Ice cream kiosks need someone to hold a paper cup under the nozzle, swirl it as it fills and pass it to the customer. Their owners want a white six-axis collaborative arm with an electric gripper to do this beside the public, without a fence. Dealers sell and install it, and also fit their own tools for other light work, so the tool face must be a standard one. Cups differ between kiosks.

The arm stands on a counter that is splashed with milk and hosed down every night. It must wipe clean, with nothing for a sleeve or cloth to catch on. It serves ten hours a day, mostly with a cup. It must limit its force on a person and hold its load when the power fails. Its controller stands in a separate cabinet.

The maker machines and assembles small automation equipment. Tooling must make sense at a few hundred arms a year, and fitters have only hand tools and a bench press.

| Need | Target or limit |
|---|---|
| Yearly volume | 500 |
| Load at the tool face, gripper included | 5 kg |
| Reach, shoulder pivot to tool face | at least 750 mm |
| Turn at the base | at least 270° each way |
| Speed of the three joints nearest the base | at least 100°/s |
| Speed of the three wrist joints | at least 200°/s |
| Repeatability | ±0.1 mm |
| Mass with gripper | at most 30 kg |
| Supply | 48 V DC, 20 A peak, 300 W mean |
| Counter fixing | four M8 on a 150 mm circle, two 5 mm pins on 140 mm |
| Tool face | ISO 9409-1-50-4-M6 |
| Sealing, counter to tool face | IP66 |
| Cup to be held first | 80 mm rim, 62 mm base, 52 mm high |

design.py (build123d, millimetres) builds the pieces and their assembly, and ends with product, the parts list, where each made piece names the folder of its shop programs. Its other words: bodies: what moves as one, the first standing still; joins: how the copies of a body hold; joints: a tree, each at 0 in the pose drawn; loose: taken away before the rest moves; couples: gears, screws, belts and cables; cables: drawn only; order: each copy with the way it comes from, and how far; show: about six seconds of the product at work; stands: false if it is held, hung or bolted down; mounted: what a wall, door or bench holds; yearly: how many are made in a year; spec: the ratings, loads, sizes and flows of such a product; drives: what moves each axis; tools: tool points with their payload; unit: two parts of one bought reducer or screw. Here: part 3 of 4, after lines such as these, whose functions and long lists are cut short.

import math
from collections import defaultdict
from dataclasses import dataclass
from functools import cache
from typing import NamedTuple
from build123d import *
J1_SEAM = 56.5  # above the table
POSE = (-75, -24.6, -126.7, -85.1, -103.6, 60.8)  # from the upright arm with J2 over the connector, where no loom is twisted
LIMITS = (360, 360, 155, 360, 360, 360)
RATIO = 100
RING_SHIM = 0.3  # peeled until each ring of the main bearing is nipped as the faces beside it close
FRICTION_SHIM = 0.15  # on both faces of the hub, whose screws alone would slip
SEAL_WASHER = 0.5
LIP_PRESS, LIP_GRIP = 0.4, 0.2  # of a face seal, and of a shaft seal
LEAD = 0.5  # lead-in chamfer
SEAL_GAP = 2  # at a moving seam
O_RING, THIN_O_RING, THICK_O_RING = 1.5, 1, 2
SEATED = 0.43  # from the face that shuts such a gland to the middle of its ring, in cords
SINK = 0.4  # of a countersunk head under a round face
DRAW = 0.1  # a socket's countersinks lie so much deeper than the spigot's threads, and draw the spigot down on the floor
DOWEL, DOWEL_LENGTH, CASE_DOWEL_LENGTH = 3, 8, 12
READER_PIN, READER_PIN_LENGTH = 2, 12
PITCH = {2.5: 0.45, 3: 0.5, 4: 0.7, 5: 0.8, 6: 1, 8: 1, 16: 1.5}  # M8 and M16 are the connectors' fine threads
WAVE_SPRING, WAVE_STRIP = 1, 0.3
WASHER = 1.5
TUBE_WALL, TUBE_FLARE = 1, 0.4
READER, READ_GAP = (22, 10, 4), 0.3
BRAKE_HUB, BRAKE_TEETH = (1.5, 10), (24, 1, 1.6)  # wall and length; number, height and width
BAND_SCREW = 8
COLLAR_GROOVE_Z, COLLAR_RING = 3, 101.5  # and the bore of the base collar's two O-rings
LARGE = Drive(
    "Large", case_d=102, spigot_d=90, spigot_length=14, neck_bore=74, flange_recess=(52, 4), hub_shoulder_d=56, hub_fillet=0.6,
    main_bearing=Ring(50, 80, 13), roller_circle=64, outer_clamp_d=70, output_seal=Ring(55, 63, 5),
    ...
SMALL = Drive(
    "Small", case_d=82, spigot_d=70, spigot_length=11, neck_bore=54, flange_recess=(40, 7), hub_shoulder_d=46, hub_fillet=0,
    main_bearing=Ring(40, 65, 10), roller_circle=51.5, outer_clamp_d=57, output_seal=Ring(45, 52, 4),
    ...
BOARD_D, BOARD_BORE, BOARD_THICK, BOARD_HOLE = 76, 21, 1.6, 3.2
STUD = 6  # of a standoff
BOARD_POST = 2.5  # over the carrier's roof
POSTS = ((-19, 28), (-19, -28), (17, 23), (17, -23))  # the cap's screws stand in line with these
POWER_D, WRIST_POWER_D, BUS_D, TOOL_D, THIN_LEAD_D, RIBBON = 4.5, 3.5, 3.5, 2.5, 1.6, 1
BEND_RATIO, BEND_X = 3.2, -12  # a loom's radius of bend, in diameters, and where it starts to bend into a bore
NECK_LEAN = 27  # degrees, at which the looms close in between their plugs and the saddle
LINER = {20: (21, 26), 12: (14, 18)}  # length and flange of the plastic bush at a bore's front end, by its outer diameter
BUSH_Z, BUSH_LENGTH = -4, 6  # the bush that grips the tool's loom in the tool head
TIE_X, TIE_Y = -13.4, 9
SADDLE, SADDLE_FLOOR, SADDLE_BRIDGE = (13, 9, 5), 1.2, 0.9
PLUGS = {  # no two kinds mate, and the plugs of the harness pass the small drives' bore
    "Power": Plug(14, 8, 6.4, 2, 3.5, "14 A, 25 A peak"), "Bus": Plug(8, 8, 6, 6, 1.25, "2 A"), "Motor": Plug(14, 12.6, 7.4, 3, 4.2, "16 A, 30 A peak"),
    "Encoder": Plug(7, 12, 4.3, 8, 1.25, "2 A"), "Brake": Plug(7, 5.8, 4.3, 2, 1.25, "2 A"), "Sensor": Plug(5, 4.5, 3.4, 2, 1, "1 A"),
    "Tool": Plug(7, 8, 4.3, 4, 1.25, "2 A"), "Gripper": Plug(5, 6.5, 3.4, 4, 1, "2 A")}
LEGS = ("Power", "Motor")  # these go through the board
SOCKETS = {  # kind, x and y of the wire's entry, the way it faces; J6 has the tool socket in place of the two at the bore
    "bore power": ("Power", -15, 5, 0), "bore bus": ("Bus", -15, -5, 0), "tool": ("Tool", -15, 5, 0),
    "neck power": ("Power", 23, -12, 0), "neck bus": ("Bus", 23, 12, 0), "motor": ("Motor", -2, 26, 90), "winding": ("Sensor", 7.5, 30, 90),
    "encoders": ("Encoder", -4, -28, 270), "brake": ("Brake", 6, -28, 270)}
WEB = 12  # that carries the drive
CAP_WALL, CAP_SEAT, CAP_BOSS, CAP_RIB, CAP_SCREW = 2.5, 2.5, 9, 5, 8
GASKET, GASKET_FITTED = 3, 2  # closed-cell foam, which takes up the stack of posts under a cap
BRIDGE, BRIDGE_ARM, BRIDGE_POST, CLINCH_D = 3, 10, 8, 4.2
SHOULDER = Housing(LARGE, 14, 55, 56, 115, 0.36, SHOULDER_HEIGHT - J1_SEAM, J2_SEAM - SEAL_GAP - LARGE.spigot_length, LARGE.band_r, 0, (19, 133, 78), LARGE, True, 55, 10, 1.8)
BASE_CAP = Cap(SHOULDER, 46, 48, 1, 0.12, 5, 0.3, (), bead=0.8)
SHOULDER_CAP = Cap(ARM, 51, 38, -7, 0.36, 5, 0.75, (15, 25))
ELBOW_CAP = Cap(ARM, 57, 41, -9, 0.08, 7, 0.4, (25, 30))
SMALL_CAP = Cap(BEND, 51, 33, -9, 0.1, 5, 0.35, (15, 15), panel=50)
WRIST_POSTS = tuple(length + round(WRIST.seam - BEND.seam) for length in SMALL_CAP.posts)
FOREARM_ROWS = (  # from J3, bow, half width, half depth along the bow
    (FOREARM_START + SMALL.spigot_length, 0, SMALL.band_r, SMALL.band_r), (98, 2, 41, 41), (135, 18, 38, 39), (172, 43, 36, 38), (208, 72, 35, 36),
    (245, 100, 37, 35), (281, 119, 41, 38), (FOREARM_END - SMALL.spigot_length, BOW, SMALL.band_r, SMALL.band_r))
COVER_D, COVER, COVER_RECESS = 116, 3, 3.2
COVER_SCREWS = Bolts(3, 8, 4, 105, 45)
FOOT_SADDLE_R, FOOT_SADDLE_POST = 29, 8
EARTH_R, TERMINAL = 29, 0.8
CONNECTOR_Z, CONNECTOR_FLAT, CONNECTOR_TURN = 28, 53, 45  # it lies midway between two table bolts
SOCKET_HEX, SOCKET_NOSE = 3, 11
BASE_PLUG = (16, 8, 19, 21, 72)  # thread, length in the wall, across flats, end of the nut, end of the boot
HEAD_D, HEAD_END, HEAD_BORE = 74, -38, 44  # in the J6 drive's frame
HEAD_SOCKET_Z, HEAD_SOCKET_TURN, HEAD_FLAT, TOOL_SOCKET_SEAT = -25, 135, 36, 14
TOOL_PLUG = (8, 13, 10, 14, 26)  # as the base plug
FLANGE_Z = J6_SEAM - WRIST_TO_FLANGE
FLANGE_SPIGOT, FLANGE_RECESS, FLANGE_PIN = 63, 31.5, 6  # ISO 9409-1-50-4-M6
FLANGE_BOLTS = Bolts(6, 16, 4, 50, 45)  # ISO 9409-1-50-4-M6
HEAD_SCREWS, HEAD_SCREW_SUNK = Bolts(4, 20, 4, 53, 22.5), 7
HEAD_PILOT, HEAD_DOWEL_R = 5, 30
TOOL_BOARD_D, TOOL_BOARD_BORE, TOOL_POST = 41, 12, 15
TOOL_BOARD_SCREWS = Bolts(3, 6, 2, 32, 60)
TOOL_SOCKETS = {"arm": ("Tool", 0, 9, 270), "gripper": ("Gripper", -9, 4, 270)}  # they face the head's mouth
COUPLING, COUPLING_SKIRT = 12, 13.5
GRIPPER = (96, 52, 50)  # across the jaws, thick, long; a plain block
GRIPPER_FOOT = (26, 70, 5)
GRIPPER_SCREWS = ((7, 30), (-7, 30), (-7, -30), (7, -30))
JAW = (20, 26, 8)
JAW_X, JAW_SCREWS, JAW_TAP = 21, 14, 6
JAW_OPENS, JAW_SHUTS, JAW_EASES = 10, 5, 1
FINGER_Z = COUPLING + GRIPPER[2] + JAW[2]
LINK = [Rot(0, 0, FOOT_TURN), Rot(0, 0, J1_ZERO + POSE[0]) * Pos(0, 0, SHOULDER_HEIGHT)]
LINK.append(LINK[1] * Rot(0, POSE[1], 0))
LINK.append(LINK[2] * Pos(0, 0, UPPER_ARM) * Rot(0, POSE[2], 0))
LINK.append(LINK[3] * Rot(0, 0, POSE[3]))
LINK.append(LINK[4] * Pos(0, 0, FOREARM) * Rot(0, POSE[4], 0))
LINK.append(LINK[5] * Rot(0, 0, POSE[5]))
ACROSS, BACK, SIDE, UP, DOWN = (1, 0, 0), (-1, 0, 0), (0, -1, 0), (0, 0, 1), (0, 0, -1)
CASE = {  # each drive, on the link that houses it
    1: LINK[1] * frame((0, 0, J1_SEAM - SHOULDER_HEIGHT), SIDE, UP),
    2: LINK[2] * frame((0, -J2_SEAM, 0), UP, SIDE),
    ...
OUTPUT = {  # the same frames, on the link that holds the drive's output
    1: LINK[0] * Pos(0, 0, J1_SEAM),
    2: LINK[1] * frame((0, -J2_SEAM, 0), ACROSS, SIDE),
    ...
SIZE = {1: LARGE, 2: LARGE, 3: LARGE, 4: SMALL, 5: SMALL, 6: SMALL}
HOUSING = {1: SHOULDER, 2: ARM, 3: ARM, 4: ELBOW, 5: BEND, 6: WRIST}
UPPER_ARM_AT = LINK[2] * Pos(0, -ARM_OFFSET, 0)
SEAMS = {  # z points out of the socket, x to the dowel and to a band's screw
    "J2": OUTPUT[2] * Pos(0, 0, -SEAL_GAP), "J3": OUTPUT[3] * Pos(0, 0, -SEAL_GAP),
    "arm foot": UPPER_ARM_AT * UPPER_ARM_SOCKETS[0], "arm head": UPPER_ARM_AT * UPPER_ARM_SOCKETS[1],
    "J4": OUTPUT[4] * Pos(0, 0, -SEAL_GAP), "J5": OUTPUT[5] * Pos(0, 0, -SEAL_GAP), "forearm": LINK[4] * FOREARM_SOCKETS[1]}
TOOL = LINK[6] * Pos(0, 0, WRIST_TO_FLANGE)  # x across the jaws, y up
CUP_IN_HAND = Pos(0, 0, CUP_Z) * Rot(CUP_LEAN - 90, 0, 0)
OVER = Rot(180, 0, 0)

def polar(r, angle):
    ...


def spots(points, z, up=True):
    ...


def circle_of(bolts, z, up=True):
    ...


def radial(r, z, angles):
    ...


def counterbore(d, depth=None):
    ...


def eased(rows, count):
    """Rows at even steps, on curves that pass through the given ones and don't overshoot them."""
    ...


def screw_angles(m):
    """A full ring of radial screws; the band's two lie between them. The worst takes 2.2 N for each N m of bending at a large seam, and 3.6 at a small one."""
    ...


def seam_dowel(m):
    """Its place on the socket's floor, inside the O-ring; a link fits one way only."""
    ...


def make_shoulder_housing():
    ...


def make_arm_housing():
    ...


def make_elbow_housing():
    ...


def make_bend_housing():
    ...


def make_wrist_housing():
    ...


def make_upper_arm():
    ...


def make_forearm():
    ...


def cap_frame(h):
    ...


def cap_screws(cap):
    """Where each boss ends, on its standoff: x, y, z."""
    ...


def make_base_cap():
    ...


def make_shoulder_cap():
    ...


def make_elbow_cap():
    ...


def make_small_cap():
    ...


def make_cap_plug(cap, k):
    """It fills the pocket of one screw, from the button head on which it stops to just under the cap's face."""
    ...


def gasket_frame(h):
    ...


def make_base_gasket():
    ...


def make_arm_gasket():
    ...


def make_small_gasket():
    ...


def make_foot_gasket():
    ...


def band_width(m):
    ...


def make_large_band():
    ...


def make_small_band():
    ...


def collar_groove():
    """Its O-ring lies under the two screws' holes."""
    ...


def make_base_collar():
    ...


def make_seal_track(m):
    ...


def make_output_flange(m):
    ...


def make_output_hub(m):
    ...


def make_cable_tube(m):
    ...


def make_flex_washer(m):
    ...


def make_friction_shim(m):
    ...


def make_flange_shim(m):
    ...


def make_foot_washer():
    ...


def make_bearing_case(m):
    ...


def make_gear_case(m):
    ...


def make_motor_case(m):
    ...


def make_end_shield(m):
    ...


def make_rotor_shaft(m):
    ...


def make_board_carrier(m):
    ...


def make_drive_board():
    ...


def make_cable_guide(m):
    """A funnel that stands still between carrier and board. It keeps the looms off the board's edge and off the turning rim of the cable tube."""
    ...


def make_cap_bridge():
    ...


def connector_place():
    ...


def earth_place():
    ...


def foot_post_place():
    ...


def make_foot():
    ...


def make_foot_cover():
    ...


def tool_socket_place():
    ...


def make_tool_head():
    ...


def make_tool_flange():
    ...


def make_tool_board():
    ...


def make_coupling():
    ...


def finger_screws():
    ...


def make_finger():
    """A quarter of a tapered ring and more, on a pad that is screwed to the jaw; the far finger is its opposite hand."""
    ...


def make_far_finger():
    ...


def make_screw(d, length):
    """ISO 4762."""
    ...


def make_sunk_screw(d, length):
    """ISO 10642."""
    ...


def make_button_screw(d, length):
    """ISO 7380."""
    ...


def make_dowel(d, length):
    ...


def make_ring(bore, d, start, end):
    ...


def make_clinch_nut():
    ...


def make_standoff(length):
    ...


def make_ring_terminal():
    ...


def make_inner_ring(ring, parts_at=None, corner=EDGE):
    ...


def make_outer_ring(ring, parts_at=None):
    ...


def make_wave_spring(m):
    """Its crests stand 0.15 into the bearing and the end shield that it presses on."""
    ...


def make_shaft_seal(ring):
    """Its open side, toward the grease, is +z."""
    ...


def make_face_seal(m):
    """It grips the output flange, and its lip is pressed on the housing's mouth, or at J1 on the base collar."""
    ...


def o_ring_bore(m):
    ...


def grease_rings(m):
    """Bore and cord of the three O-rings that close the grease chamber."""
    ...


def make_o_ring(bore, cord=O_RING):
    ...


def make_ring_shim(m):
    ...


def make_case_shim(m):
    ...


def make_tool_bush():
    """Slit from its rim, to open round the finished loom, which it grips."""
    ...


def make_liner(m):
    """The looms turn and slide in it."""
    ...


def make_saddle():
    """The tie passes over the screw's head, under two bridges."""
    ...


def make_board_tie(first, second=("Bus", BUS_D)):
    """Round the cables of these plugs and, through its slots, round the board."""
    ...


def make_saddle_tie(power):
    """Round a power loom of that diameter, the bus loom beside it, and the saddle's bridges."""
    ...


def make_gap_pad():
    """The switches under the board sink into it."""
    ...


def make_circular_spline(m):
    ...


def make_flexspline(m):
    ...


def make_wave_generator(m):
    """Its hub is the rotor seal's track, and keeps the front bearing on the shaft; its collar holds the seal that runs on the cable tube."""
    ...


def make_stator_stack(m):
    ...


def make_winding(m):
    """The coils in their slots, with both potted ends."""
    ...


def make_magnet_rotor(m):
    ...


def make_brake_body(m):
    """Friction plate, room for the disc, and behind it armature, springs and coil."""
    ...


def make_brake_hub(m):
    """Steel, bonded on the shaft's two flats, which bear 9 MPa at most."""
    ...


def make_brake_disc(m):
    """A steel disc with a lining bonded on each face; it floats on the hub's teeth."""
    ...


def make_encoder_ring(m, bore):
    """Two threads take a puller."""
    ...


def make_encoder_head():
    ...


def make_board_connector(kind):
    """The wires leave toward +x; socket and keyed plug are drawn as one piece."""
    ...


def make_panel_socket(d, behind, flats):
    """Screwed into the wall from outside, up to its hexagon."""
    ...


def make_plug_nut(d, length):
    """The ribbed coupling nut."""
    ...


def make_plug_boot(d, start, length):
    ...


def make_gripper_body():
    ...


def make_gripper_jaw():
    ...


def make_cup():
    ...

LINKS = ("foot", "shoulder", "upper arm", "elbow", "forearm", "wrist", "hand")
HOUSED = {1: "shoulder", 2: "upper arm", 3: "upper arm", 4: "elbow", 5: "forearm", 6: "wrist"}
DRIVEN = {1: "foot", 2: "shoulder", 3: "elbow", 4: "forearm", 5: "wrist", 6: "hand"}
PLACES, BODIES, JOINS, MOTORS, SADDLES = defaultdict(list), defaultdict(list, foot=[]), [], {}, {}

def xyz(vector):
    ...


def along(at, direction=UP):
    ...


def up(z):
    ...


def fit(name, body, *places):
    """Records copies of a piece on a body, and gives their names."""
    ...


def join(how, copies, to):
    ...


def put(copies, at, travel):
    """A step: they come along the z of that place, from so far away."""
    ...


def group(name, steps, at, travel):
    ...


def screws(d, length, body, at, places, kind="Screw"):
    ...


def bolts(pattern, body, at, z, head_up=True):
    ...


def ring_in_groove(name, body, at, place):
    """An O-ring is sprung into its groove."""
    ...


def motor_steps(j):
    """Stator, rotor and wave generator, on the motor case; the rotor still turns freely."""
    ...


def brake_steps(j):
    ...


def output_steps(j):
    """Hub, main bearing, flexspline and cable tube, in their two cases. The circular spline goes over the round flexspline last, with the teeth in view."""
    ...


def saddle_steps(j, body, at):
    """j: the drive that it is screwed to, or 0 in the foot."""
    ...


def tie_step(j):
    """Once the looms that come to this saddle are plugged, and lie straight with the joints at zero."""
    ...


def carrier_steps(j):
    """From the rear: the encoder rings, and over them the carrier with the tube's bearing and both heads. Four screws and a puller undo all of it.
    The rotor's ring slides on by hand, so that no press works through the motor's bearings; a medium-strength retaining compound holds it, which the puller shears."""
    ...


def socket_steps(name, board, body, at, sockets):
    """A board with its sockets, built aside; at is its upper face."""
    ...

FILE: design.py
def board_steps(j):
    """The cable guide, the board over it, and the posts for the cap."""
    m, at, body = SIZE[j], CASE[j], HOUSED[j]
    board = fit("Drive board", body, at * up(m.board_z))
    sockets = [socket for name, socket in SOCKETS.items() if not name.startswith("bore" if j == 6 else "tool")]
    lengths = {1: (BRIDGE_POST,) * 2, 6: WRIST_POSTS}.get(j, CAPS[j][1].posts)
    standoffs = [name for k, p in enumerate(spots(POSTS, m.board_top)) for name in fit(f"Standoff {lengths[k // 2]}", body, at * p)]
    tie = join("tie", fit("Tool cable tie" if j == 6 else "Wrist cable tie" if j > 3 else "Cable tie", body, at * Pos(TIE_X, 0, m.board_z)), board)
    return [put(fit(f"{m.tag} cable guide", body, at * up(m.roof_top)), at, 50),
            *socket_steps(f"J{j} board", board, body, at * up(m.board_top), sockets), put(standoffs, at, 40), {"put": tie, "in_place": "tied"}]


def flange_steps(j, name):
    """The piece that is screwed to the hub: an output flange, the foot or the tool head."""
    m, out, body = SIZE[j], OUTPUT[j], DRIVEN[j]
    flange = MOTORS[j]["flange"] = fit(name, body, out)
    dowel = join("press", fit("Dowel", body, out * Pos(m.dowel_r, 0, m.hub_z - DOWEL_LENGTH / 2)), MOTORS[j]["hub"])
    track, seal = (join("press", fit(f"{m.tag} {part}", body, out), flange) for part in ("seal track", "face seal"))
    washer = [put(fit("Foot washer", body, out * up(m.seat_z - WASHER)), out, -50)] if j == 1 else []
    liner = [put(join("press", fit(f"{m.tag} cable bush", body, out * up(m.seat_z)), flange), out, -65)] if j < 6 else []
    return [put(dowel, out, -15), put(fit(f"{m.tag} hub O-ring", body, out * up(m.nose_z + SEATED * THIN_O_RING)), out, -15),
            put(fit(f"{m.tag} flange shim", body, out * up(m.nose_z)), out, -15), put(fit(f"{m.tag} ring shim", body, out * up(m.bearing_z - RING_SHIM)), out, -15),
            *group(f"J{j} flange", [{"put": flange}, put(track, out, 15), put(seal, out, 15), *liner], out, -30), *washer, bolts(m.flange, body, out, m.seat_z - WASHER * len(washer), False)]


def collar_steps():
    """With its two O-rings and the face seal, the collar keeps liquid from J1's screws and main bearing."""
    at, body = CASE[1], HOUSED[1]
    collar = [{"put": fit("Base collar", body, at)}, ring_in_groove("Collar O-ring", body, at, collar_groove())]
    return [put(fit("Mouth O-ring", body, at * up(SHOULDER.mouth - SEATED * THICK_O_RING)), at, -20), *group("collar", collar, at, -20),
            *(screws(3, BAND_SCREW, body, at, [place], "Sunk screw") for place in radial(LARGE.band_r - 0.2, band_width(LARGE) / 2, (0, 180)))]


def joint_steps(j, housing, flange=None):
    """A housing with its drive, built aside. The wave generator enters the meshed gear last, as the motor slides on over the cable tube
    and its shaft is turned by the flats; the brake follows when the gear has been run and found even."""
    m, at, body = SIZE[j], CASE[j], HOUSED[j]
    drive = [*output_steps(j), *group(f"J{j} motor", motor_steps(j), at, 110), bolts(m.tie, body, at, m.tie_head_z, False), *brake_steps(j)]
    MOTORS[j]["housing"] = fit(housing, body, at)
    return [{"put": MOTORS[j]["housing"]}, *group(f"J{j} drive", drive, at, -150), bolts(m.mount, body, at, m.mount_head_z, False), *(collar_steps() if j == 1 else []),
            *flange_steps(j, flange or f"{m.tag} output flange"), *carrier_steps(j), *board_steps(j)]


def spigot_steps(j, seam, part):
    """The dowel and the O-ring, on the spigot of a drive's flange or of its housing."""
    m, at, body = SIZE[j], SEAMS[seam], DRIVEN[j] if part == "flange" else HOUSED[j]
    return [put(join("press", fit("Dowel", body, at * seam_dowel(m) * up(-DOWEL_LENGTH / 2)), MOTORS[j][part]), at, -10),
            put(fit(f"{m.tag} O-ring", body, at * up(SEATED * O_RING - m.spigot_length)), at, -10)]


def band_steps(m, name, body, at, sideways=False):
    """sideways: the halves slide in across the seam before they close on it."""
    steps = []
    for place in radial(m.band_r - 0.2, 0, (0, 180)):
        half = at * place * Rot(0, -90, 0) * Pos(0.2 - m.band_r, 0, 0)
        step = put(fit(name, body, half), at * place, m.band_r + 5)
        if sideways:
            step = {"put": step["put"], "path": [along(half, (m.band_r + 5, 0, 0)), along(half, (0, 2 * m.case_d, 0))]}
        steps += [step, screws(3, BAND_SCREW, body, at, [place], "Sunk screw")]
    return steps


def seam_steps(m, seam, body, band=None):
    """The radial screws, and the band that hides them."""
    middle_of = SEAMS[seam] * up(-m.spigot_length / 2)
    return [*(screws(m.radial.d, m.radial.length, body, middle_of, [p], "Sunk screw") for p in radial(m.case_d / 2 - SINK + 0.8 * DRAW, DRAW, screw_angles(m))),
            *band_steps(m, band or f"{m.tag} band", body, middle_of, seam == "J5")]


def cap_steps(j):
    (name, cap, gasket), h, at, body = CAPS[j], HOUSING[j], CASE[j], HOUSED[j]
    rim = at * cap_frame(h)
    seats = [Pos(x, y, z + CAP_SEAT) for x, y, z in cap_screws(cap)]
    cover = fit(name, body, rim)
    plugs = [plug for k in range(len(seats)) for plug in join("press", fit(f"{name} plug {k + 1}", body, rim), cover)]
    return [tie_step(j), put(fit(gasket, body, at * gasket_frame(h)), at, 90), put(cover, at, 90),
            put(fit("Cap sealing washer", body, *(rim * p for p in seats)), at, 20), screws(3, CAP_SCREW, body, rim * up(SEAL_WASHER), seats, "Button screw"),
            put(plugs, at, 20)]


def base_steps():
    out, at = OUTPUT[1], CASE[1]
    socket, earth, post = out * connector_place(), out * earth_place(), out * foot_post_place()
    steps = joint_steps(1, "Shoulder housing", "Foot")
    bridge = fit("Cap bridge", "shoulder", at * up(LARGE.board_top + BRIDGE_POST))
    nut = join("press", fit("Clinch nut", "shoulder", at * up(LARGE.board_top + BRIDGE_POST) * OVER), bridge)
    return [*steps, *group("bridge", [{"put": bridge}, put(nut, at, -10)], at, 30), screws(3, 8, "shoulder", at, spots(POSTS, LARGE.board_top + BRIDGE_POST + BRIDGE), "Sunk screw"),
            put(fit("Base socket", "foot", socket), socket, 30), put(fit("Earth terminal", "foot", earth), earth, 50), screws(4, 6, "foot", earth, [up(TERMINAL)]),
            put(fit(f"Standoff {FOOT_SADDLE_POST}", "foot", post), post, 50), *saddle_steps(0, "foot", post * up(FOOT_SADDLE_POST)), tie_step(0),
            put(fit("Foot gasket", "foot", out * up(COVER_RECESS - J1_SEAM + (GASKET_FITTED - GASKET) / 2)), out, -10),
            put(fit("Foot cover", "foot", out * up(COVER_RECESS - COVER - J1_SEAM)), out, -10),
            screws(3, COVER_SCREWS.length, "foot", out, circle_of(COVER_SCREWS, COVER_RECESS - COVER - J1_SEAM, False), "Sunk screw")]


def tool_steps():
    """Board and socket are fixed in the head and plugged through its mouth; the flange goes on last, with no wire on it."""
    out, top = OUTPUT[6], TOOL_BOARD_AT * up(BOARD_THICK)
    socket, board = out * tool_socket_place(), fit("Tool board", "hand", TOOL_BOARD_AT)
    dowel = join("press", fit("Dowel", "hand", out * Pos(HEAD_DOWEL_R, 0, HEAD_END - DOWEL_LENGTH / 2)), MOTORS[6]["flange"])
    flange = [{"put": fit("Tool flange", "hand", out)}, put(fit("Head O-ring", "hand", out * up(HEAD_END + SEATED * THIN_O_RING)), out, 20)]
    pin = join("press", fit("Tool pin", "hand", TOOL * Pos(FLANGE_BOLTS.circle / 2, 0, -6)), ["Tool flange-1"])
    steps = [put(join("press", fit("Tool cable bush", "hand", out * up(BUSH_Z)), MOTORS[6]["flange"]), out, -45),
             put(fit(f"Standoff {TOOL_POST}", "hand", *(out * p for p in circle_of(TOOL_BOARD_SCREWS, SMALL.seat_z, False))), out, -40),
             *socket_steps("tool board", board, "hand", top, TOOL_SOCKETS.values()), bolts(TOOL_BOARD_SCREWS._replace(first=0), "hand", top, 0),
             put(fit("Tool socket", "hand", socket), socket, 25), put(dowel, out, -15),
             *group("tool flange", flange, out, -25), bolts(HEAD_SCREWS, "hand", out, FLANGE_Z + HEAD_SCREW_SUNK, False),
             put(pin, TOOL, 15), put(fit("Coupling", "hand", TOOL), TOOL, 25), bolts(FLANGE_BOLTS, "hand", TOOL, COUPLING - counterbore(FLANGE_BOLTS.d)[1])]
    jaws = fit("Gripper jaw", "near jaw", TOOL * Pos(JAW_X, 0, 0)) + fit("Gripper jaw", "far jaw", TOOL * Pos(-JAW_X, 0, 0))
    steps += [put(fit("Gripper body", "hand", TOOL) + jaws, TOOL, 20), screws(4, 12, "hand", TOOL, spots(GRIPPER_SCREWS, COUPLING + GRIPPER_FOOT[2]))]
    for name, body, turn in (("Finger", "near jaw", 0), ("Far finger", "far jaw", 180)):
        steps += [put(fit(name, body, TOOL), TOOL, 20), screws(4, 12, body, TOOL * Rot(0, 0, turn), finger_screws())]
    return [*steps, put(fit("Tool plug nut", "hand", socket) + fit("Tool plug", "hand", socket), socket, 15)]


CAPS = {1: ("Base cap", BASE_CAP, "Base gasket"), 2: ("Shoulder cap", SHOULDER_CAP, "Arm gasket"), 3: ("Elbow cap", ELBOW_CAP, "Arm gasket"),
        **{j: ("Small cap", SMALL_CAP, "Small gasket") for j in (4, 5, 6)}}
CUP_AT, TOOL_BOARD_AT = TOOL * CUP_IN_HAND, OUTPUT[6] * Rot(0, 0, TOOL_BOARD_SCREWS.first) * up(SMALL.seat_z - TOOL_POST) * OVER

ORDER = [
    {"group": "base", "steps": base_steps()}, {"put": ["@base"]},
    *group("J2", [*joint_steps(2, "Arm housing"), *spigot_steps(2, "J2", "flange"), *spigot_steps(2, "arm foot", "housing")], SEAMS["J2"], 40), *seam_steps(LARGE, "J2", "shoulder", "Grey band"),
    put(fit("Upper arm", "upper arm", UPPER_ARM_AT), SEAMS["arm foot"], -30), *seam_steps(LARGE, "arm foot", "upper arm"),
    *group("J3", [*joint_steps(3, "Arm housing"), *spigot_steps(3, "J3", "flange"), *spigot_steps(3, "arm head", "housing")], SEAMS["arm head"], 30), *seam_steps(LARGE, "arm head", "upper arm"),
    *group("lower arm", [  # a cap closes only when the looms from the joint before it are plugged
        *joint_steps(4, "Elbow housing"), *spigot_steps(4, "J4", "flange"),
        put(fit("Forearm", "forearm", LINK[4]), SEAMS["J4"], -25), *seam_steps(SMALL, "J4", "forearm"),
        *group("J5", [*joint_steps(5, "Bend housing"), *spigot_steps(5, "J5", "flange"), *spigot_steps(5, "forearm", "housing")], SEAMS["forearm"], 25), *seam_steps(SMALL, "forearm", "forearm"),
        *group("J6", joint_steps(6, "Wrist housing", "Tool head"), SEAMS["J5"], -25), *seam_steps(SMALL, "J5", "wrist"), *cap_steps(5), *cap_steps(6)], SEAMS["J3"], -20),
    *seam_steps(LARGE, "J3", "elbow", "Grey band"), *(step for j in (1, 2, 3, 4) for step in cap_steps(j)), *tool_steps(),
    put(fit("Base plug nut", "foot", OUTPUT[1] * connector_place()) + fit("Base plug", "foot", OUTPUT[1] * connector_place()), OUTPUT[1] * connector_place(), 20),
    put(fit("Cup", "cup", CUP_AT), CUP_AT, 50)]


# ---------------------------------------------------------------- the cables' ways
def way(body, at, *points):
    """Points (x, y, z, direction) in a frame."""
    return [[body, xyz((at * Pos(*p[:3])).position), along(at, Vector(p[3]).normalized())] for p in points]


def back(points):
    return [[body, point, xyz(-Vector(*direction))] for body, point, direction in reversed(points)]


def entry(top, socket):
    """Where the wires leave a plug on a board's upper face."""
    kind, x, y, turn = socket
    return x, y, top + PLUGS[kind].height / 2, (*polar(1, turn), 0)


def loom(j, cable):
    """The diameter of a loom that passes the bore of joint j, its radius of bend, and how far it lies from the middle of the pair."""
    d = BUS_D if cable == "bus" else WRIST_POWER_D if j > 3 else POWER_D
    return d, BEND_RATIO * d, (d / 2 + 0.05) * (1 if cable == "power" else -1)


def bent(points, heading, r):
    """These points, and the middle and end of a bend that turns the last one's direction to that heading."""
    start, ahead, heading = Vector(points[-1][:3]), Vector(points[-1][3]), Vector(heading)
    aside, angle = (heading - ahead * ahead.dot(heading)).normalized(), ahead.get_angle(heading)
    turns = (polar(1, share * angle) for share in ((0.5, 1) if angle > 45 else (1,)))
    return [*points, *((*(start + ahead * r * s + aside * r * (1 - c)), tuple(ahead * c + aside * s)) for c, s in turns)]


def into_bore(start, side, r):
    """From a plug under the board's tie; then it turns toward the bore, and down through the guide at y = side."""
    _, y, z, _ = start
    turn = math.copysign(45 + math.degrees(math.asin((abs(y - side) / r - 1) / math.sqrt(2))), -y)
    return bent(bent([start, (BEND_X, y, z, ACROSS)], (*polar(1, turn), 0), r), DOWN, r)


def bore_way(j, cable, steps=4):
    """From the board down the cable tube. The two looms lie straight with the joint at zero, and wind round each other by its angle.
    A full turn takes under 1 mm of their length, and under 2 mm of the outermost wire's."""
    m, (_, bend, side) = SIZE[j], loom(j, cable)
    points = way(HOUSED[j], CASE[j], *into_bore(entry(m.board_top, SOCKETS[f"bore {cable}"]), side, bend))
    twist = POSE[j - 1] * Vector(along(CASE[j])).dot(Vector(AXES[j])) * (-1 if j < 3 else 1)
    for k in range(steps + 1):
        share = k / steps
        points += way(HOUSED[j] if share < 0.5 else DRIVEN[j], CASE[j], (*polar(side, 90 + twist * share), m.brake_z + (m.seat_z - m.brake_z) * share, DOWN))
    return points


def neck_way(j, cable):
    """From the board down to the saddle on the carrier, and on in a slack bow through the neck."""
    m, h, (d, bend, side) = SIZE[j], HOUSING[j], loom(j - 1, cable)
    x, y, z, _ = start = entry(m.board_top, SOCKETS[f"neck {cable}"])
    leg, (drop, inward) = m.saddle_x + SADDLE[2] + d / 2, polar(1, math.copysign(NECK_LEAN, side))
    points = [*bent([start, *([(leg - bend, y, z, ACROSS)] if leg - bend > x + 1 else [])], (0, inward, -drop), bend), (leg, -side, m.saddle_z, DOWN)]
    level = m.mount_z + WEB + (4 if m is SMALL else 3.5 if side > 0 else 8.5)
    if not h.socket:
        points = bent([*points, (leg, -side, level + bend, DOWN)], ACROSS, bend)
    return way(HOUSED[j], CASE[j], *points)


def forearm_way(cable):
    rows, (_, _, side) = eased(FOREARM_ROWS, 13), loom(4, cable)
    return way("forearm", LINK[4], *((-2 * side, -rows[k][1], rows[k][0], (0, rows[k - 1][1] - rows[k + 1][1], rows[k + 1][0] - rows[k - 1][0])) for k in (3, 6, 9)))


def foot_way(cable):
    """From the base socket under the saddle, and up to J1's bore."""
    d, _, side = loom(1, cable)
    level = LARGE.seat_z - FOOT_SADDLE_POST - SADDLE[2] - d / 2
    bend = LARGE.seat_z - level
    return way("foot", FOOT_WAY, *bent([(x, side, level, BACK) for x in (CONNECTOR_FLAT - BASE_PLUG[1], FOOT_SADDLE_R, bend)], UP, bend)[:-1])


def harness(kind, colour):
    runs = [foot_way(kind) + back(bore_way(1, kind)), neck_way(1, kind) + back(bore_way(2, kind)), neck_way(2, kind) + back(neck_way(3, kind)),
            bore_way(3, kind) + back(neck_way(4, kind)), bore_way(4, kind) + forearm_way(kind) + back(neck_way(5, kind)), bore_way(5, kind) + back(neck_way(6, kind))]
    return [cable(loom(j, kind)[0], colour, through) for j, through in enumerate(runs)]


def tool_leads():
    """From the J6 board down the middle of its bore and through the tool board; from there to the tool socket; and outside to the gripper."""
    arm, gripper = (entry(BOARD_THICK, TOOL_SOCKETS[name]) for name in ("arm", "gripper"))
    socket, bend = OUTPUT[6] * Rot(0, 0, HEAD_SOCKET_TURN), arm[1]
    loom = way("wrist", CASE[6], *into_bore(entry(SMALL.board_top, SOCKETS["tool"]), 0, bend)) + way("hand", OUTPUT[6], (0, 0, BUSH_Z + BUSH_LENGTH, DOWN))
    return [cable(TOOL_D, "red", loom + back(way("hand", TOOL_BOARD_AT, arm, (0, 0, arm[2] - bend, DOWN)))),
            cable(THIN_LEAD_D, "black", way("hand", TOOL_BOARD_AT, gripper) + way("hand", socket, (HEAD_FLAT - TOOL_PLUG[1], 0, HEAD_SOCKET_Z, ACROSS))),
            cable(BUS_D, "black", way("hand", socket, (HEAD_FLAT + TOOL_PLUG[4], 0, HEAD_SOCKET_Z, ACROSS), (HEAD_FLAT + TOOL_PLUG[4] + 14, 0, HEAD_SOCKET_Z - 16, DOWN))
                  + way("hand", TOOL, (-GRIPPER[0] / 3, -GRIPPER[1] / 2, COUPLING + GRIPPER[2] / 2, (0, 1, 0))))]


def leads(j):
    """The motor's three phases, its thermistor, the brake and the two encoder heads, each round the carrier to its plug on the board.
    The first five lie along the drive as it goes through the scallops in its housing's web."""
    m, body, at = SIZE[j], HOUSED[j], CASE[j]
    leg, low, out, home = m.motor_d / 2 + 3.2, m.stator_end + 2.3, (0, 1, 0), SIDE

    def to_plug(x, y, z, bend):
        side = math.copysign(1, y)
        bend = min(bend, leg - abs(y))
        level = [(x, side * (leg - bend), z, (0, -side, 0))] if leg - bend > abs(y) + 1 else []
        return [(x, side * leg, z - bend, UP), *level, (x, y, z, (0, -side, 0))]

    def from_winding(place):
        x = (place - 0.5) * (m.wire_d + 0.3)
        return [(x, math.sqrt((m.stator.d / 2 - 2.25) ** 2 - x * x), low, out), (x, leg - 9, low, out), (x, leg, low + 9, UP)]

    x, y, z, _ = entry(m.board_top, SOCKETS["motor"])
    phases = [way(body, at, *from_winding(k), *to_plug(x + k * PLUGS["Motor"].pitch, y, z, 8.2)) for k in (-1, 0, 1)]
    sensor = way(body, at, *from_winding(2), *to_plug(*entry(m.board_top, SOCKETS["winding"])[:3], 5))
    x, y, z, _ = entry(m.board_top, SOCKETS["brake"])
    low = m.brake_z + 7
    brake = way(body, at, (x, -math.sqrt((m.brake_d / 2) ** 2 - x * x), low, home), (x, -leg, low + 11, UP), *to_plug(x, y, z, 6.2))
    x, y, z, _ = entry(m.board_top, SOCKETS["encoders"])
    heads = [way(body, at, (x + dx, -m.reader_r - READER[1] / 2, low, home), (x + dx, 4 - leg, low, home), (x + dx, -leg, low + 4, UP), *to_plug(x + dx, y, z, 6.2))
             for dx, low in ((-3, m.reader_z + READER[2] / 2), (1, m.roof_z - READER[2] / 2))]
    return [*(cable(m.wire_d, "black", phase) for phase in phases), cable(RIBBON, "white", sensor), cable(THIN_LEAD_D, "blue", brake), *(cable(RIBBON, "grey", head) for head in heads)]


def cable(d, colour, through):
    return {"d": d, "finish": f"{colour} rubber", "through": through}


AXES = {j: along(LINK[j], (0, 1, 0) if j in (2, 3, 5) else UP) for j in SIZE}
FOOT_WAY = OUTPUT[1] * Rot(0, 0, CONNECTOR_TURN)
CABLES = [
    *harness("power", "red"), *harness("bus", "green"),
    *(lead for j in SIZE for lead in leads(j)), *tool_leads(),
    cable(2.5, "yellow", way("foot", FOOT_WAY, (CONNECTOR_FLAT - BASE_PLUG[1], 4.5, CONNECTOR_Z - J1_SEAM + 4.5, BACK), (15, EARTH_R, LARGE.seat_z - 2.2, BACK)))]


def copies(name, piece):
    return [place * piece for place in PLACES[name]]


if __name__ == "__main__":
    assembly = Compound(children=[
        *copies("Foot", make_foot()),  # Foot
        *copies("Foot cover", make_foot_cover()),  # Foot cover
        *copies("Shoulder housing", make_shoulder_housing()),  # Shoulder housing
        *copies("Arm housing", make_arm_housing()),  # Arm housing
        *copies("Upper arm", make_upper_arm()),  # Upper arm
        *copies("Elbow housing", make_elbow_housing()),  # Elbow housing
        *copies("Forearm", make_forearm()),  # Forearm
        *copies("Bend housing", make_bend_housing()),  # Bend housing
        *copies("Wrist housing", make_wrist_housing()),  # Wrist housing
        *copies("Base cap", make_base_cap()),  # Base cap
        *copies("Shoulder cap", make_shoulder_cap()),  # Shoulder cap
        *copies("Elbow cap", make_elbow_cap()),  # Elbow cap
        *copies("Small cap", make_small_cap()),  # Small cap
        *copies("Base gasket", make_base_gasket()),  # Base gasket
        *copies("Arm gasket", make_arm_gasket()),  # Arm gasket
        *copies("Small gasket", make_small_gasket()),  # Small gasket
        *copies("Large band", make_large_band()),  # Large band
        *copies("Grey band", make_large_band()),  # Grey band
        *copies("Small band", make_small_band()),  # Small band
        *copies("Base collar", make_base_collar()),  # Base collar
        *copies("Tool head", make_tool_head()),  # Tool head
        *copies("Tool flange", make_tool_flange()),  # Tool flange
        *copies("Tool board", make_tool_board()),  # Tool board
        *copies("Coupling", make_coupling()),  # Coupling
        *copies("Finger", make_finger()),  # Finger
        *copies("Far finger", make_far_finger()),  # Far finger
        *copies("Drive board", make_drive_board()),  # Drive board
        *copies("Cap bridge", make_cap_bridge()),  # Cap bridge
        *copies("Foot washer", make_foot_washer()),  # Foot washer
        *copies("Foot gasket", make_foot_gasket()),  # Foot gasket
        *copies("Large output flange", make_output_flange(LARGE)),  # Large output flange
        *copies("Large output hub", make_output_hub(LARGE)),  # Large output hub
        *copies("Large cable tube", make_cable_tube(LARGE)),  # Large cable tube
        *copies("Large flexspline washer", make_flex_washer(LARGE)),  # Large flexspline washer
        *copies("Large bearing case", make_bearing_case(LARGE)),  # Large bearing case
        *copies("Large gear case", make_gear_case(LARGE)),  # Large gear case
        *copies("Large motor case", make_motor_case(LARGE)),  # Large motor case
        *copies("Large end shield", make_end_shield(LARGE)),  # Large end shield
        *copies("Large rotor shaft", make_rotor_shaft(LARGE)),  # Large rotor shaft
        *copies("Large board carrier", make_board_carrier(LARGE)),  # Large board carrier
        *copies("Large seal track", make_seal_track(LARGE)),  # Large seal track
        *copies("Large main bearing outer ring", make_outer_ring(LARGE.main_bearing, LARGE.roller_circle / 2)),  # Large main bearing outer ring
        *copies("Large main bearing inner ring", make_inner_ring(LARGE.main_bearing, LARGE.roller_circle / 2, LEAD)),  # Large main bearing inner ring
        *copies("Large front bearing outer ring", make_outer_ring(LARGE.front_bearing)),  # Large front bearing outer ring
        *copies("Large front bearing inner ring", make_inner_ring(LARGE.front_bearing)),  # Large front bearing inner ring
        *copies("Large rear bearing outer ring", make_outer_ring(LARGE.rear_bearing)),  # Large rear bearing outer ring
        *copies("Large rear bearing inner ring", make_inner_ring(LARGE.rear_bearing)),  # Large rear bearing inner ring
        *copies("Large tube bearing outer ring", make_outer_ring(LARGE.tube_bearing)),  # Large tube bearing outer ring
        *copies("Large tube bearing inner ring", make_inner_ring(LARGE.tube_bearing)),  # Large tube bearing inner ring
        *copies("Large wave spring", make_wave_spring(LARGE)),  # Large wave spring
        *copies("Large output seal", make_shaft_seal(LARGE.output_seal)),  # Large output seal
        *copies("Large rotor seal", make_shaft_seal(LARGE.rotor_seal)),  # Large rotor seal
        *copies("Large face seal", make_face_seal(LARGE)),  # Large face seal
        *copies("Large O-ring", make_o_ring(o_ring_bore(LARGE))),  # Large O-ring
        *copies("Large tube seal", make_shaft_seal(LARGE.tube_seal)),  # Large tube seal
        *copies("Large hub O-ring", make_o_ring(*grease_rings(LARGE)["hub"])),  # Large hub O-ring
        *copies("Large case O-ring", make_o_ring(*grease_rings(LARGE)["case"])),  # Large case O-ring
        *copies("Large motor O-ring", make_o_ring(*grease_rings(LARGE)["motor"])),  # Large motor O-ring
        *copies("Large cable bush", make_liner(LARGE)),  # Large cable bush
        *copies("Large cable guide", make_cable_guide(LARGE)),  # Large cable guide
        *copies("Large ring shim", make_ring_shim(LARGE)),  # Large ring shim
        *copies("Large case shim", make_case_shim(LARGE)),  # Large case shim
        *copies("Large friction shim", make_friction_shim(LARGE)),  # Large friction shim
        *copies("Large flange shim", make_flange_shim(LARGE)),  # Large flange shim
        *copies("Large circular spline", make_circular_spline(LARGE)),  # Large circular spline
        *copies("Large flexspline", make_flexspline(LARGE)),  # Large flexspline
        *copies("Large wave generator", make_wave_generator(LARGE)),  # Large wave generator
        *copies("Large stator", make_stator_stack(LARGE)),  # Large stator
        *copies("Large winding", make_winding(LARGE)),  # Large winding
        *copies("Large magnet rotor", make_magnet_rotor(LARGE)),  # Large magnet rotor
        *copies("Large brake", make_brake_body(LARGE)),  # Large brake
        *copies("Large brake hub", make_brake_hub(LARGE)),  # Large brake hub
        *copies("Large brake disc", make_brake_disc(LARGE)),  # Large brake disc
        *copies("Large rotor encoder ring", make_encoder_ring(LARGE, LARGE.encoder_seat)),  # Large rotor encoder ring
        *copies("Large output encoder ring", make_encoder_ring(LARGE, LARGE.tube_d)),  # Large output encoder ring
        *copies("Small output flange", make_output_flange(SMALL)),  # Small output flange
        *copies("Small output hub", make_output_hub(SMALL)),  # Small output hub
        *copies("Small cable tube", make_cable_tube(SMALL)),  # Small cable tube
        *copies("Small flexspline washer", make_flex_washer(SMALL)),  # Small flexspline washer
        *copies("Small bearing case", make_bearing_case(SMALL)),  # Small bearing case
        *copies("Small gear case", make_gear_case(SMALL)),  # Small gear case
        *copies("Small motor case", make_motor_case(SMALL)),  # Small motor case
        *copies("Small end shield", make_end_shield(SMALL)),  # Small end shield
        *copies("Small rotor shaft", make_rotor_shaft(SMALL)),  # Small rotor shaft
        *copies("Small board carrier", make_board_carrier(SMALL)),  # Small board carrier
        *copies("Small seal track", make_seal_track(SMALL)),  # Small seal track
        *copies("Small main bearing outer ring", make_outer_ring(SMALL.main_bearing, SMALL.roller_circle / 2)),  # Small main bearing outer ring
        *copies("Small main bearing inner ring", make_inner_ring(SMALL.main_bearing, SMALL.roller_circle / 2)),  # Small main bearing inner ring
        *copies("Small front bearing outer ring", make_outer_ring(SMALL.front_bearing)),  # Small front bearing outer ring
        *copies("Small front bearing inner ring", make_inner_ring(SMALL.front_bearing)),  # Small front bearing inner ring
        *copies("Small rear bearing outer ring", make_outer_ring(SMALL.rear_bearing)),  # Small rear bearing outer ring
        *copies("Small rear bearing inner ring", make_inner_ring(SMALL.rear_bearing)),  # Small rear bearing inner ring
        *copies("Small tube bearing outer ring", make_outer_ring(SMALL.tube_bearing)),  # Small tube bearing outer ring
        *copies("Small tube bearing inner ring", make_inner_ring(SMALL.tube_bearing)),  # Small tube bearing inner ring
        *copies("Small wave spring", make_wave_spring(SMALL)),  # Small wave spring
        *copies("Small output seal", make_shaft_seal(SMALL.output_seal)),  # Small output seal
        *copies("Small rotor seal", make_shaft_seal(SMALL.rotor_seal)),  # Small rotor seal
        *copies("Small face seal", make_face_seal(SMALL)),  # Small face seal
        *copies("Small O-ring", make_o_ring(o_ring_bore(SMALL))),  # Small O-ring
        *copies("Small tube seal", make_shaft_seal(SMALL.tube_seal)),  # Small tube seal
        *copies("Small hub O-ring", make_o_ring(*grease_rings(SMALL)["hub"])),  # Small hub O-ring
        *copies("Small case O-ring", make_o_ring(*grease_rings(SMALL)["case"])),  # Small case O-ring
        *copies("Small motor O-ring", make_o_ring(*grease_rings(SMALL)["motor"])),  # Small motor O-ring
        *copies("Small cable bush", make_liner(SMALL)),  # Small cable bush
        *copies("Small cable guide", make_cable_guide(SMALL)),  # Small cable guide
        *copies("Small ring shim", make_ring_shim(SMALL)),  # Small ring shim
        *copies("Small case shim", make_case_shim(SMALL)),  # Small case shim
        *copies("Small friction shim", make_friction_shim(SMALL)),  # Small friction shim
        *copies("Small flange shim", make_flange_shim(SMALL)),  # Small flange shim
        *copies("Small circular spline", make_circular_spline(SMALL)),  # Small circular spline
        *copies("Small flexspline", make_flexspline(SMALL)),  # Small flexspline
        *copies("Small wave generator", make_wave_generator(SMALL)),  # Small wave generator
        *copies("Small stator", make_stator_stack(SMALL)),  # Small stator
        *copies("Small winding", make_winding(SMALL)),  # Small winding
        *copies("Small magnet rotor", make_magnet_rotor(SMALL)),  # Small magnet rotor
        *copies("Small brake", make_brake_body(SMALL)),  # Small brake
        *copies("Small brake hub", make_brake_hub(SMALL)),  # Small brake hub
        *copies("Small brake disc", make_brake_disc(SMALL)),  # Small brake disc
        *copies("Small rotor encoder ring", make_encoder_ring(SMALL, SMALL.encoder_seat)),  # Small rotor encoder ring
        *copies("Small output encoder ring", make_encoder_ring(SMALL, SMALL.tube_d)),  # Small output encoder ring
        *copies("Encoder head", make_encoder_head()),  # Encoder head
        *copies("Power connector", make_board_connector("Power")),  # Power connector
        *copies("Bus connector", make_board_connector("Bus")),  # Bus connector
        *copies("Motor connector", make_board_connector("Motor")),  # Motor connector
        *copies("Encoder connector", make_board_connector("Encoder")),  # Encoder connector
        *copies("Brake connector", make_board_connector("Brake")),  # Brake connector
        *copies("Sensor connector", make_board_connector("Sensor")),  # Sensor connector
        *copies("Tool connector", make_board_connector("Tool")),  # Tool connector
        *copies("Gripper connector", make_board_connector("Gripper")),  # Gripper connector
        *copies("Base socket", make_panel_socket(*BASE_PLUG[:3])),  # Base socket
        *copies("Base plug nut", make_plug_nut(BASE_PLUG[0], BASE_PLUG[3])),  # Base plug nut
        *copies("Base plug", make_plug_boot(BASE_PLUG[0], *BASE_PLUG[3:])),  # Base plug
        *copies("Tool socket", make_panel_socket(*TOOL_PLUG[:3])),  # Tool socket
        *copies("Tool plug nut", make_plug_nut(TOOL_PLUG[0], TOOL_PLUG[3])),  # Tool plug nut
        *copies("Tool plug", make_plug_boot(TOOL_PLUG[0], *TOOL_PLUG[3:])),  # Tool plug
        *copies("Earth terminal", make_ring_terminal()),  # Earth terminal
        *copies("Gripper body", make_gripper_body()),  # Gripper body
        *copies("Gripper jaw", make_gripper_jaw()),  # Gripper jaw
        *copies("Cup", make_cup()),  # Cup
        *copies("Dowel", make_dowel(DOWEL, DOWEL_LENGTH)),  # Dowel
        *copies("Case dowel", make_dowel(DOWEL, CASE_DOWEL_LENGTH)),  # Case dowel
        *copies("Tool pin", make_dowel(FLANGE_PIN, 2 * FLANGE_PIN)),  # Tool pin
        *copies("Reader pin", make_dowel(READER_PIN, READER_PIN_LENGTH)),  # Reader pin
        *copies("Clinch nut", make_clinch_nut()),  # Clinch nut
        *copies("Collar O-ring", make_o_ring(COLLAR_RING)),  # Collar O-ring
        *copies("Mouth O-ring", make_o_ring(COLLAR_RING, THICK_O_RING)),  # Mouth O-ring
        *copies("Head O-ring", make_o_ring(HEAD_BORE, THIN_O_RING)),  # Head O-ring
        *copies("Cap sealing washer", make_ring(3.1, 6, 0, SEAL_WASHER)),  # Cap sealing washer
        *copies("Base cap plug 1", make_cap_plug(BASE_CAP, 0)),  # Base cap plug 1
        *copies("Shoulder cap plug 1", make_cap_plug(SHOULDER_CAP, 0)),  # Shoulder cap plug 1
        *copies("Shoulder cap plug 2", make_cap_plug(SHOULDER_CAP, 1)),  # Shoulder cap plug 2
        *copies("Shoulder cap plug 3", make_cap_plug(SHOULDER_CAP, 2)),  # Shoulder cap plug 3
        *copies("Shoulder cap plug 4", make_cap_plug(SHOULDER_CAP, 3)),  # Shoulder cap plug 4
        *copies("Elbow cap plug 1", make_cap_plug(ELBOW_CAP, 0)),  # Elbow cap plug 1
        *copies("Elbow cap plug 2", make_cap_plug(ELBOW_CAP, 1)),  # Elbow cap plug 2
        *copies("Elbow cap plug 3", make_cap_plug(ELBOW_CAP, 2)),  # Elbow cap plug 3
        *copies("Elbow cap plug 4", make_cap_plug(ELBOW_CAP, 3)),  # Elbow cap plug 4
        *copies("Small cap plug 1", make_cap_plug(SMALL_CAP, 0)),  # Small cap plug 1
        *copies("Small cap plug 2", make_cap_plug(SMALL_CAP, 1)),  # Small cap plug 2
        *copies("Small cap plug 3", make_cap_plug(SMALL_CAP, 2)),  # Small cap plug 3
        *copies("Small cap plug 4", make_cap_plug(SMALL_CAP, 3)),  # Small cap plug 4
        *copies("Gap pad", make_gap_pad()),  # Gap pad
        *copies("Cable tie", make_board_tie(("Power", POWER_D))),  # Cable tie
        *copies("Wrist cable tie", make_board_tie(("Power", WRIST_POWER_D))),  # Wrist cable tie
        *copies("Saddle tie", make_saddle_tie(POWER_D)),  # Saddle tie
        *copies("Wrist saddle tie", make_saddle_tie(WRIST_POWER_D)),  # Wrist saddle tie
        *copies("Tie saddle", make_saddle()),  # Tie saddle
        *copies("Tool cable tie", make_board_tie(("Tool", TOOL_D), None)),  # Tool cable tie
        *copies("Tool cable bush", make_tool_bush()),  # Tool cable bush
        *copies("Button screw M3x6", make_button_screw(3, 6)),  # Button screw M3x6
        *copies("Button screw M3x8", make_button_screw(3, 8)),  # Button screw M3x8
        *copies("Button screw M3x12", make_button_screw(3, 12)),  # Button screw M3x12
        *copies("Screw M3x6", make_screw(3, 6)),  # Screw M3x6
        *copies("Screw M3x8", make_screw(3, 8)),  # Screw M3x8
        *copies("Screw M3x10", make_screw(3, 10)),  # Screw M3x10
        *copies("Screw M3x12", make_screw(3, 12)),  # Screw M3x12
        *copies("Screw M3x30", make_screw(3, 30)),  # Screw M3x30
        *copies("Screw M3x55", make_screw(3, 55)),  # Screw M3x55
        *copies("Screw M3x60", make_screw(3, 60)),  # Screw M3x60
        *copies("Screw M4x6", make_screw(4, 6)),  # Screw M4x6
        *copies("Screw M4x12", make_screw(4, 12)),  # Screw M4x12
        *copies("Screw M4x16", make_screw(4, 16)),  # Screw M4x16
        *copies("Screw M4x20", make_screw(4, 20)),  # Screw M4x20
        *copies("Screw M4x70", make_screw(4, 70)),  # Screw M4x70
        *copies("Screw M5x30", make_screw(5, 30)),  # Screw M5x30
        *copies("Screw M6x16", make_screw(6, 16)),  # Screw M6x16
        *copies("Standoff 8", make_standoff(8)),  # Standoff 8
        *copies("Standoff 15", make_standoff(15)),  # Standoff 15
        *copies("Standoff 25", make_standoff(25)),  # Standoff 25
        *copies("Standoff 30", make_standoff(30)),  # Standoff 30
        *copies("Standoff 40", make_standoff(40)),  # Standoff 40
        *copies("Sunk screw M3x8", make_sunk_screw(3, 8)),  # Sunk screw M3x8
        *copies("Sunk screw M4x12", make_sunk_screw(4, 12)),  # Sunk screw M4x12
    ])


# ---------------------------------------------------------------- product
WHITE_PAINT, WHITE, GREY_PAINT = "#ececee paint", "#ececee plastic", "#8e8f8c paint"
SCREW_KINDS = {"Screw": "ISO4762", "Sunk screw": "ISO10642", "Button screw": "ISO7380"}


def made(name, material, finish, folder=None, **more):
    return {name: {"folder": folder or name.lower().replace(" ", "_"), "material": material, "finish": finish, **more}}


def bought(what, material, finish, grams, **more):
    return {"bought": what, "material": material, "finish": finish, "grams": grams, **more}


def thread(male, d, start, end):
    return {"male": male, "d": d, "pitch": PITCH[d], "from": xyz(start), "to": xyz(end)}


def drive_pieces(m, bearings, grams):
    size, steel = m.tag, "bearing steel"
    sized = lambda ring: f"{ring.bore} x {ring.d} x {ring.width}"
    gear = f"strain wave reducer, {m.gear}, hollow wave generator, {RATIO} to 1"
    motor = f"frameless torque motor {m.stator.d} x {m.stator.width}, bore {m.rotor_bore}, 48 V, {m.amps} A, {m.motor_torque} N m, with thermistor"
    brake = f"thin spring-applied brake {m.brake_d} x {m.brake_length}, 24 V 3 W, lifted with 48 V, {m.brake_torque} N m"
    units = {"main": f"crossed roller bearing {sized(m.main_bearing)}, split outer ring",
             **{which: f"shielded ball bearing {number}, {sized(ring)}" for which, number, ring in zip(("front", "rear", "tube"), bearings, (m.front_bearing, m.rear_bearing, m.tube_bearing))}}
    return {
        **made(f"{size} output flange", "aluminium 7075-T6", "aluminium"), **made(f"{size} output hub", "aluminium 7075-T6", "aluminium"),
        **{name: piece for part in ("bearing case", "gear case", "motor case", "end shield", "board carrier") for name, piece in made(f"{size} {part}", "aluminium 6061-T6", "aluminium").items()},
        **made(f"{size} rotor shaft", "alloy steel 42CrMo4", "steel"), **made(f"{size} cable tube", "stainless steel 304", "chrome"),
        **made(f"{size} flexspline washer", "stainless steel 304", "stainless steel"), **made(f"{size} seal track", "stainless steel 420", "ground steel"),
        **{f"{size} {which} bearing {ring} ring": bought(units[which], steel, "ground steel", grams[which][k]) for which in units for k, ring in enumerate(("outer", "inner"))},
        f"{size} wave spring": bought(f"wave spring for a {m.rear_bearing.d} bore, {m.spring_waves} waves, free height {m.spring_free}, fitted {WAVE_SPRING}", "spring steel", "blackened steel", grams["spring"], flexible=True),
        f"{size} output seal": bought(f"rotary shaft seal {sized(m.output_seal)}, NBR", "rubber NBR", "black rubber", 5),
        f"{size} rotor seal": bought(f"rotary shaft seal {sized(m.rotor_seal)}, FKM", "rubber FKM", "brown rubber", 3),
        f"{size} face seal": bought(f"axial lip seal for a {m.spigot_d} shaft, {SEAL_GAP + LIP_PRESS} high, NBR", "rubber NBR", "dark grey rubber", 4),
        f"{size} O-ring": {"bought": f"ORING {o_ring_bore(m):g}x{O_RING}"},
        f"{size} tube seal": bought(f"rotary shaft seal {sized(m.tube_seal)}, FKM", "rubber FKM", "brown rubber", grams["seal"]),
        f"{size} cable bush": bought(f"flanged plastic bush {m.tube_d - 2 * TUBE_WALL} x {m.tube_d} x {LINER[m.tube_d][0]}", "PA66", "dark grey plastic", grams["bush"]),
        **made(f"{size} cable guide", "acetal (POM)", "white plastic"),
        **{f"{size} {where} O-ring": {"bought": f"ORING {bore:g}x{cord}"} for where, (bore, cord) in grease_rings(m).items()},
        f"{size} ring shim": bought(f"laminated shim, bore {m.main_bearing.bore}, peels in steps of 0.025", "steel", "steel", grams["shims"][0]),
        f"{size} case shim": bought(f"laminated shim, bore {m.outer_clamp_d}, peels in steps of 0.025", "steel", "steel", grams["shims"][1]),
        **{f"{size} {name} shim": bought(f"diamond-coated friction shim for {what}, {FRICTION_SHIM} thick, friction 0.5", "steel", "nickel", mass)
           for name, what, mass in zip(("friction", "flange"), ("the flexspline's boss", "the output flange"), grams["shims"][2:])},
        f"{size} circular spline": bought(gear, "cast iron", "grey steel", grams["gear"][0]), f"{size} flexspline": bought(gear, "alloy steel", "bright steel", grams["gear"][1]),
        f"{size} wave generator": bought(gear, steel, "bright steel", grams["gear"][2]),
        f"{size} stator": bought(motor, "laminated silicon steel", "steel", grams["motor"][0]), f"{size} winding": bought(motor, "copper, potted", "copper", grams["motor"][1]),
        f"{size} magnet rotor": bought(motor, "steel ring with neodymium magnets", "nickel", grams["motor"][2]),
        f"{size} brake": bought(brake, "steel", "blackened steel", grams["brake"][0]), f"{size} brake disc": bought(brake, "steel with bonded linings", "brown plastic", grams["brake"][1]),
        f"{size} brake hub": bought(f"splined steel hub for the {m.brake_d} brake, {BRAKE_TEETH[0]} teeth, bore with two flats {m.shaft_flats} apart", "steel", "blackened steel", grams["brake"][2]),
        **{f"{size} {which} encoder ring": bought(f"absolute magnetic encoder ring {m.encoder_d}, bore {bore}, to {how} on", "steel hub with a ferrite track", "blackened steel", grams["ring"])
           for which, bore, how in (("rotor", m.encoder_seat, "bond"), ("output", m.tube_d, "press"))}}


def connector_pieces(name, sizes, what, grams):
    d, behind = sizes[:2]
    plug = f"cable plug {what}"
    return {f"{name} socket": bought(f"sealed panel socket {what}", "brass", "nickel", grams, threads=[thread(True, d, (0, 0, 0), (0, 0, -behind)), thread(True, d, (0, 0, SOCKET_HEX), (0, 0, SOCKET_NOSE))]),
            f"{name} plug nut": bought(plug, "brass", "nickel", grams / 2, threads=[thread(False, d, (0, 0, SOCKET_HEX + 1), (0, 0, SOCKET_NOSE))]),
            f"{name} plug": bought(plug, "TPU", "black plastic", grams / 2)}


def fastener(name):
    kind, size = name.rsplit(" ", 1)
    if kind == "Standoff":
        top = int(size)
        return bought(f"brass hexagon pillar M3 x {top}, with a stud of {STUD} and a tapped end", "brass", "brass", round(0.22 * top, 1),
                      threads=[thread(True, 3, (0, 0, -0.75), (0, 0, -STUD)), thread(False, 3, (0, 0, top), (0, 0, top - STUD - 0.5))])
    return {"bought": f"{SCREW_KINDS[kind]} {size}", "finish": "blackened steel"}


GRIPPER_UNIT = f"parallel servo gripper with brushless motor and a spring-applied brake that keeps the grip, 24 V 1 A, stroke {2 * (JAW_OPENS + JAW_SHUTS)}, 100 N"
JAWS = (("near jaw", ACROSS), ("far jaw", (-1, 0, 0)))


def pose(seconds, *angles):
    return {"move": {f"J{j}": angle for j, angle in zip(SIZE, angles)}, "seconds": seconds}


product = {
    "name": "Six-axis collaborative arm with a cup gripper",
    "yearly": 500,
    "pieces": {
        **made("Foot", "aluminium A356", GREY_PAINT), **made("Foot cover", "aluminium 5052-H32", "aluminium"),
        **{name: piece for link in ("Shoulder housing", "Arm housing", "Upper arm", "Elbow housing", "Forearm", "Bend housing", "Wrist housing")
           for name, piece in made(link, "aluminium A356", WHITE_PAINT).items()},
        **{name: piece for cover in ("Base cap", "Shoulder cap", "Elbow cap", "Small cap", "Large band", "Small band") for name, piece in made(cover, "PC-ABS", WHITE).items()},
        **made("Grey band", "PC-ABS", "#77787a plastic", "large_band"), **made("Base collar", "aluminium 6061-T6", WHITE_PAINT),
        **{name: piece for gasket in ("Base gasket", "Arm gasket", "Small gasket", "Foot gasket") for name, piece in made(gasket, "foam", "#d4d4d6 rubber").items()},
        **made("Cap bridge", "aluminium 5052-H32", "aluminium"), **made("Foot washer", "stainless steel 304", "stainless steel"),
        **made("Drive board", "FR4", "green plastic"), **made("Tool board", "FR4", "green plastic"),
        **made("Tool head", "aluminium 6061-T6", "#9a9a9c anodised aluminium"), **made("Tool flange", "aluminium 6061-T6", "#9a9a9c anodised aluminium"),
        **made("Coupling", "aluminium 6061-T6", "#141416 anodised aluminium"), **made("Finger", "PA12", "black plastic"), **made("Far finger", "PA12", "black plastic"),
        **drive_pieces(LARGE, ("6807", "6706", "6704"), dict(main=(157, 113), front=(16, 13), rear=(4, 3), tube=(3, 2.5), gear=(210, 78, 137), motor=(268, 135, 188),
                                                             brake=(210, 17, 17), ring=25, spring=0.35, seal=8, bush=1.7, shims=(0.8, 2.7, 0.8, 1.7))),
        **drive_pieces(SMALL, ("6805", "6704", "6701"), dict(main=(90, 60), front=(12, 10), rear=(3, 2.5), tube=(1.7, 1.3), gear=(75, 28, 56), motor=(69, 44, 49),
                                                             brake=(87, 6, 11), ring=12, spring=0.2, seal=5, bush=0.7, shims=(0.6, 1.8, 0.4, 1.2))),
        "Encoder head": bought("absolute magnetic encoder read head, 5 V, 19 bit, SPI", "potted board", "black plastic", 2),
        **{f"{kind} connector": bought(f"board socket with its latched plug, {plug.poles} poles, {plug.pitch} pitch, {plug.rating}", "PA66", "#e8e2cf plastic", 1.5 if kind in LEGS else 0.4)
           for kind, plug in PLUGS.items()},
        **connector_pieces("Base", BASE_PLUG, "M16, 3 power and 6 signal poles, 63 V 20 A", 24), **connector_pieces("Tool", TOOL_PLUG, "M8, 4 poles, 30 V 3 A", 6),
        "Earth terminal": bought("crimp ring terminal M4, 1.5-2.5 mm2", "copper", "tin", 1),
        "Gripper body": bought(GRIPPER_UNIT, "aluminium", "#141416 paint", 560),
        "Gripper jaw": bought(GRIPPER_UNIT, "steel", "blackened steel", 40, threads=[thread(False, 4, (0, y, FINGER_Z), (0, y, FINGER_Z - JAW_TAP)) for y in (JAW_SCREWS / 2, -JAW_SCREWS / 2)]),
        "Cup": bought("paper ice cream cup, 170 ml", "card", "#c9a21c paint", 6, prop=True),
        "Dowel": {"bought": f"ISO2338 {DOWEL}x{DOWEL_LENGTH}"}, "Tool pin": {"bought": f"ISO2338 {FLANGE_PIN}x{2 * FLANGE_PIN}"},

        "Reader pin": {"bought": f"ISO2338 {READER_PIN}x{READER_PIN_LENGTH}"}, "Case dowel": {"bought": f"ISO2338 {DOWEL}x{CASE_DOWEL_LENGTH}"}, "Clinch nut": {"bought": "CLINCH M3"},
        "Collar O-ring": {"bought": f"ORING {COLLAR_RING}x{O_RING}"}, "Mouth O-ring": {"bought": f"ORING {COLLAR_RING}x{THICK_O_RING}"}, "Head O-ring": {"bought": f"ORING {HEAD_BORE}x{THIN_O_RING}"},
        "Cap sealing washer": bought(f"small nylon sealing washer for M3, {SEAL_WASHER} thick", "PA66", "white plastic", 0.012),
        **{f"{name} plug {k + 1}": bought(f"white rubber plug, moulded to fill screw pocket {k + 1} of the {name.lower()}", "rubber NBR", "#ececee rubber", 0.3 if cap.posts else 0.1)
           for name, cap, _ in CAPS.values() for k in range(len(cap_screws(cap)))},
        "Gap pad": bought(f"soft thermal gap pad, {BOARD_POST} thick, 6 W/m K, tacky on one side", "silicone", "blue rubber", 3),
        **{name: bought("cable tie 2.5 x 100, nylon, 80 N", "PA66", "white plastic", 0.25, flexible=True) for name in PLACES if name.endswith(" tie")},
        "Tie saddle": bought("screw-on saddle for a cable tie, {} x {} x {}, for M3".format(*SADDLE), "PA66", "white plastic", 0.5),
        "Tool cable bush": bought(f"slit rubber bush for one cable in a {SMALL.tube_d} bore", "rubber NBR", "black rubber", 0.8),
        # Socket screws are of class 12.9, the others of 10.9; all go in with thread locker, but for those of caps and bands.
        **{name: fastener(name) for name in PLACES if name.startswith((*SCREW_KINDS, "Standoff"))}},
    "bodies": dict(BODIES),
    "joins": JOINS,
    # The ranges are the controller's, which also keeps the links and the hand off each other and off the table.
    "joints": [
        *({"name": f"J{j}", "type": "hinge", "on": LINKS[j - 1], "moves": LINKS[j], "at": xyz(CASE[j].position), "axis": AXES[j],
           "range": [round(way * LIMITS[j - 1] - POSE[j - 1], 1) for way in (-1, 1)]} for j in SIZE),
        *({"name": f"J{j} rotor", "type": "hinge", "on": HOUSED[j], "moves": f"J{j} rotor", "at": xyz((CASE[j] * up(SIZE[j].stator_z)).position), "axis": AXES[j]} for j in SIZE),
        *({"name": jaw, "type": "slide", "on": "hand", "moves": jaw, "at": xyz((TOOL * up(FINGER_Z - JAW[2])).position), "axis": along(TOOL, direction), "range": [-JAW_SHUTS, JAW_OPENS]} for jaw, direction in JAWS),
        # only the fingers hold the cup; when they ease it still sits in their cone, and the customer lifts it out
        {"name": "cup", "type": "slide", "on": "hand", "moves": "cup", "at": xyz(CUP_AT.position), "axis": along(CUP_AT), "range": [0, 50], "loose": True}],
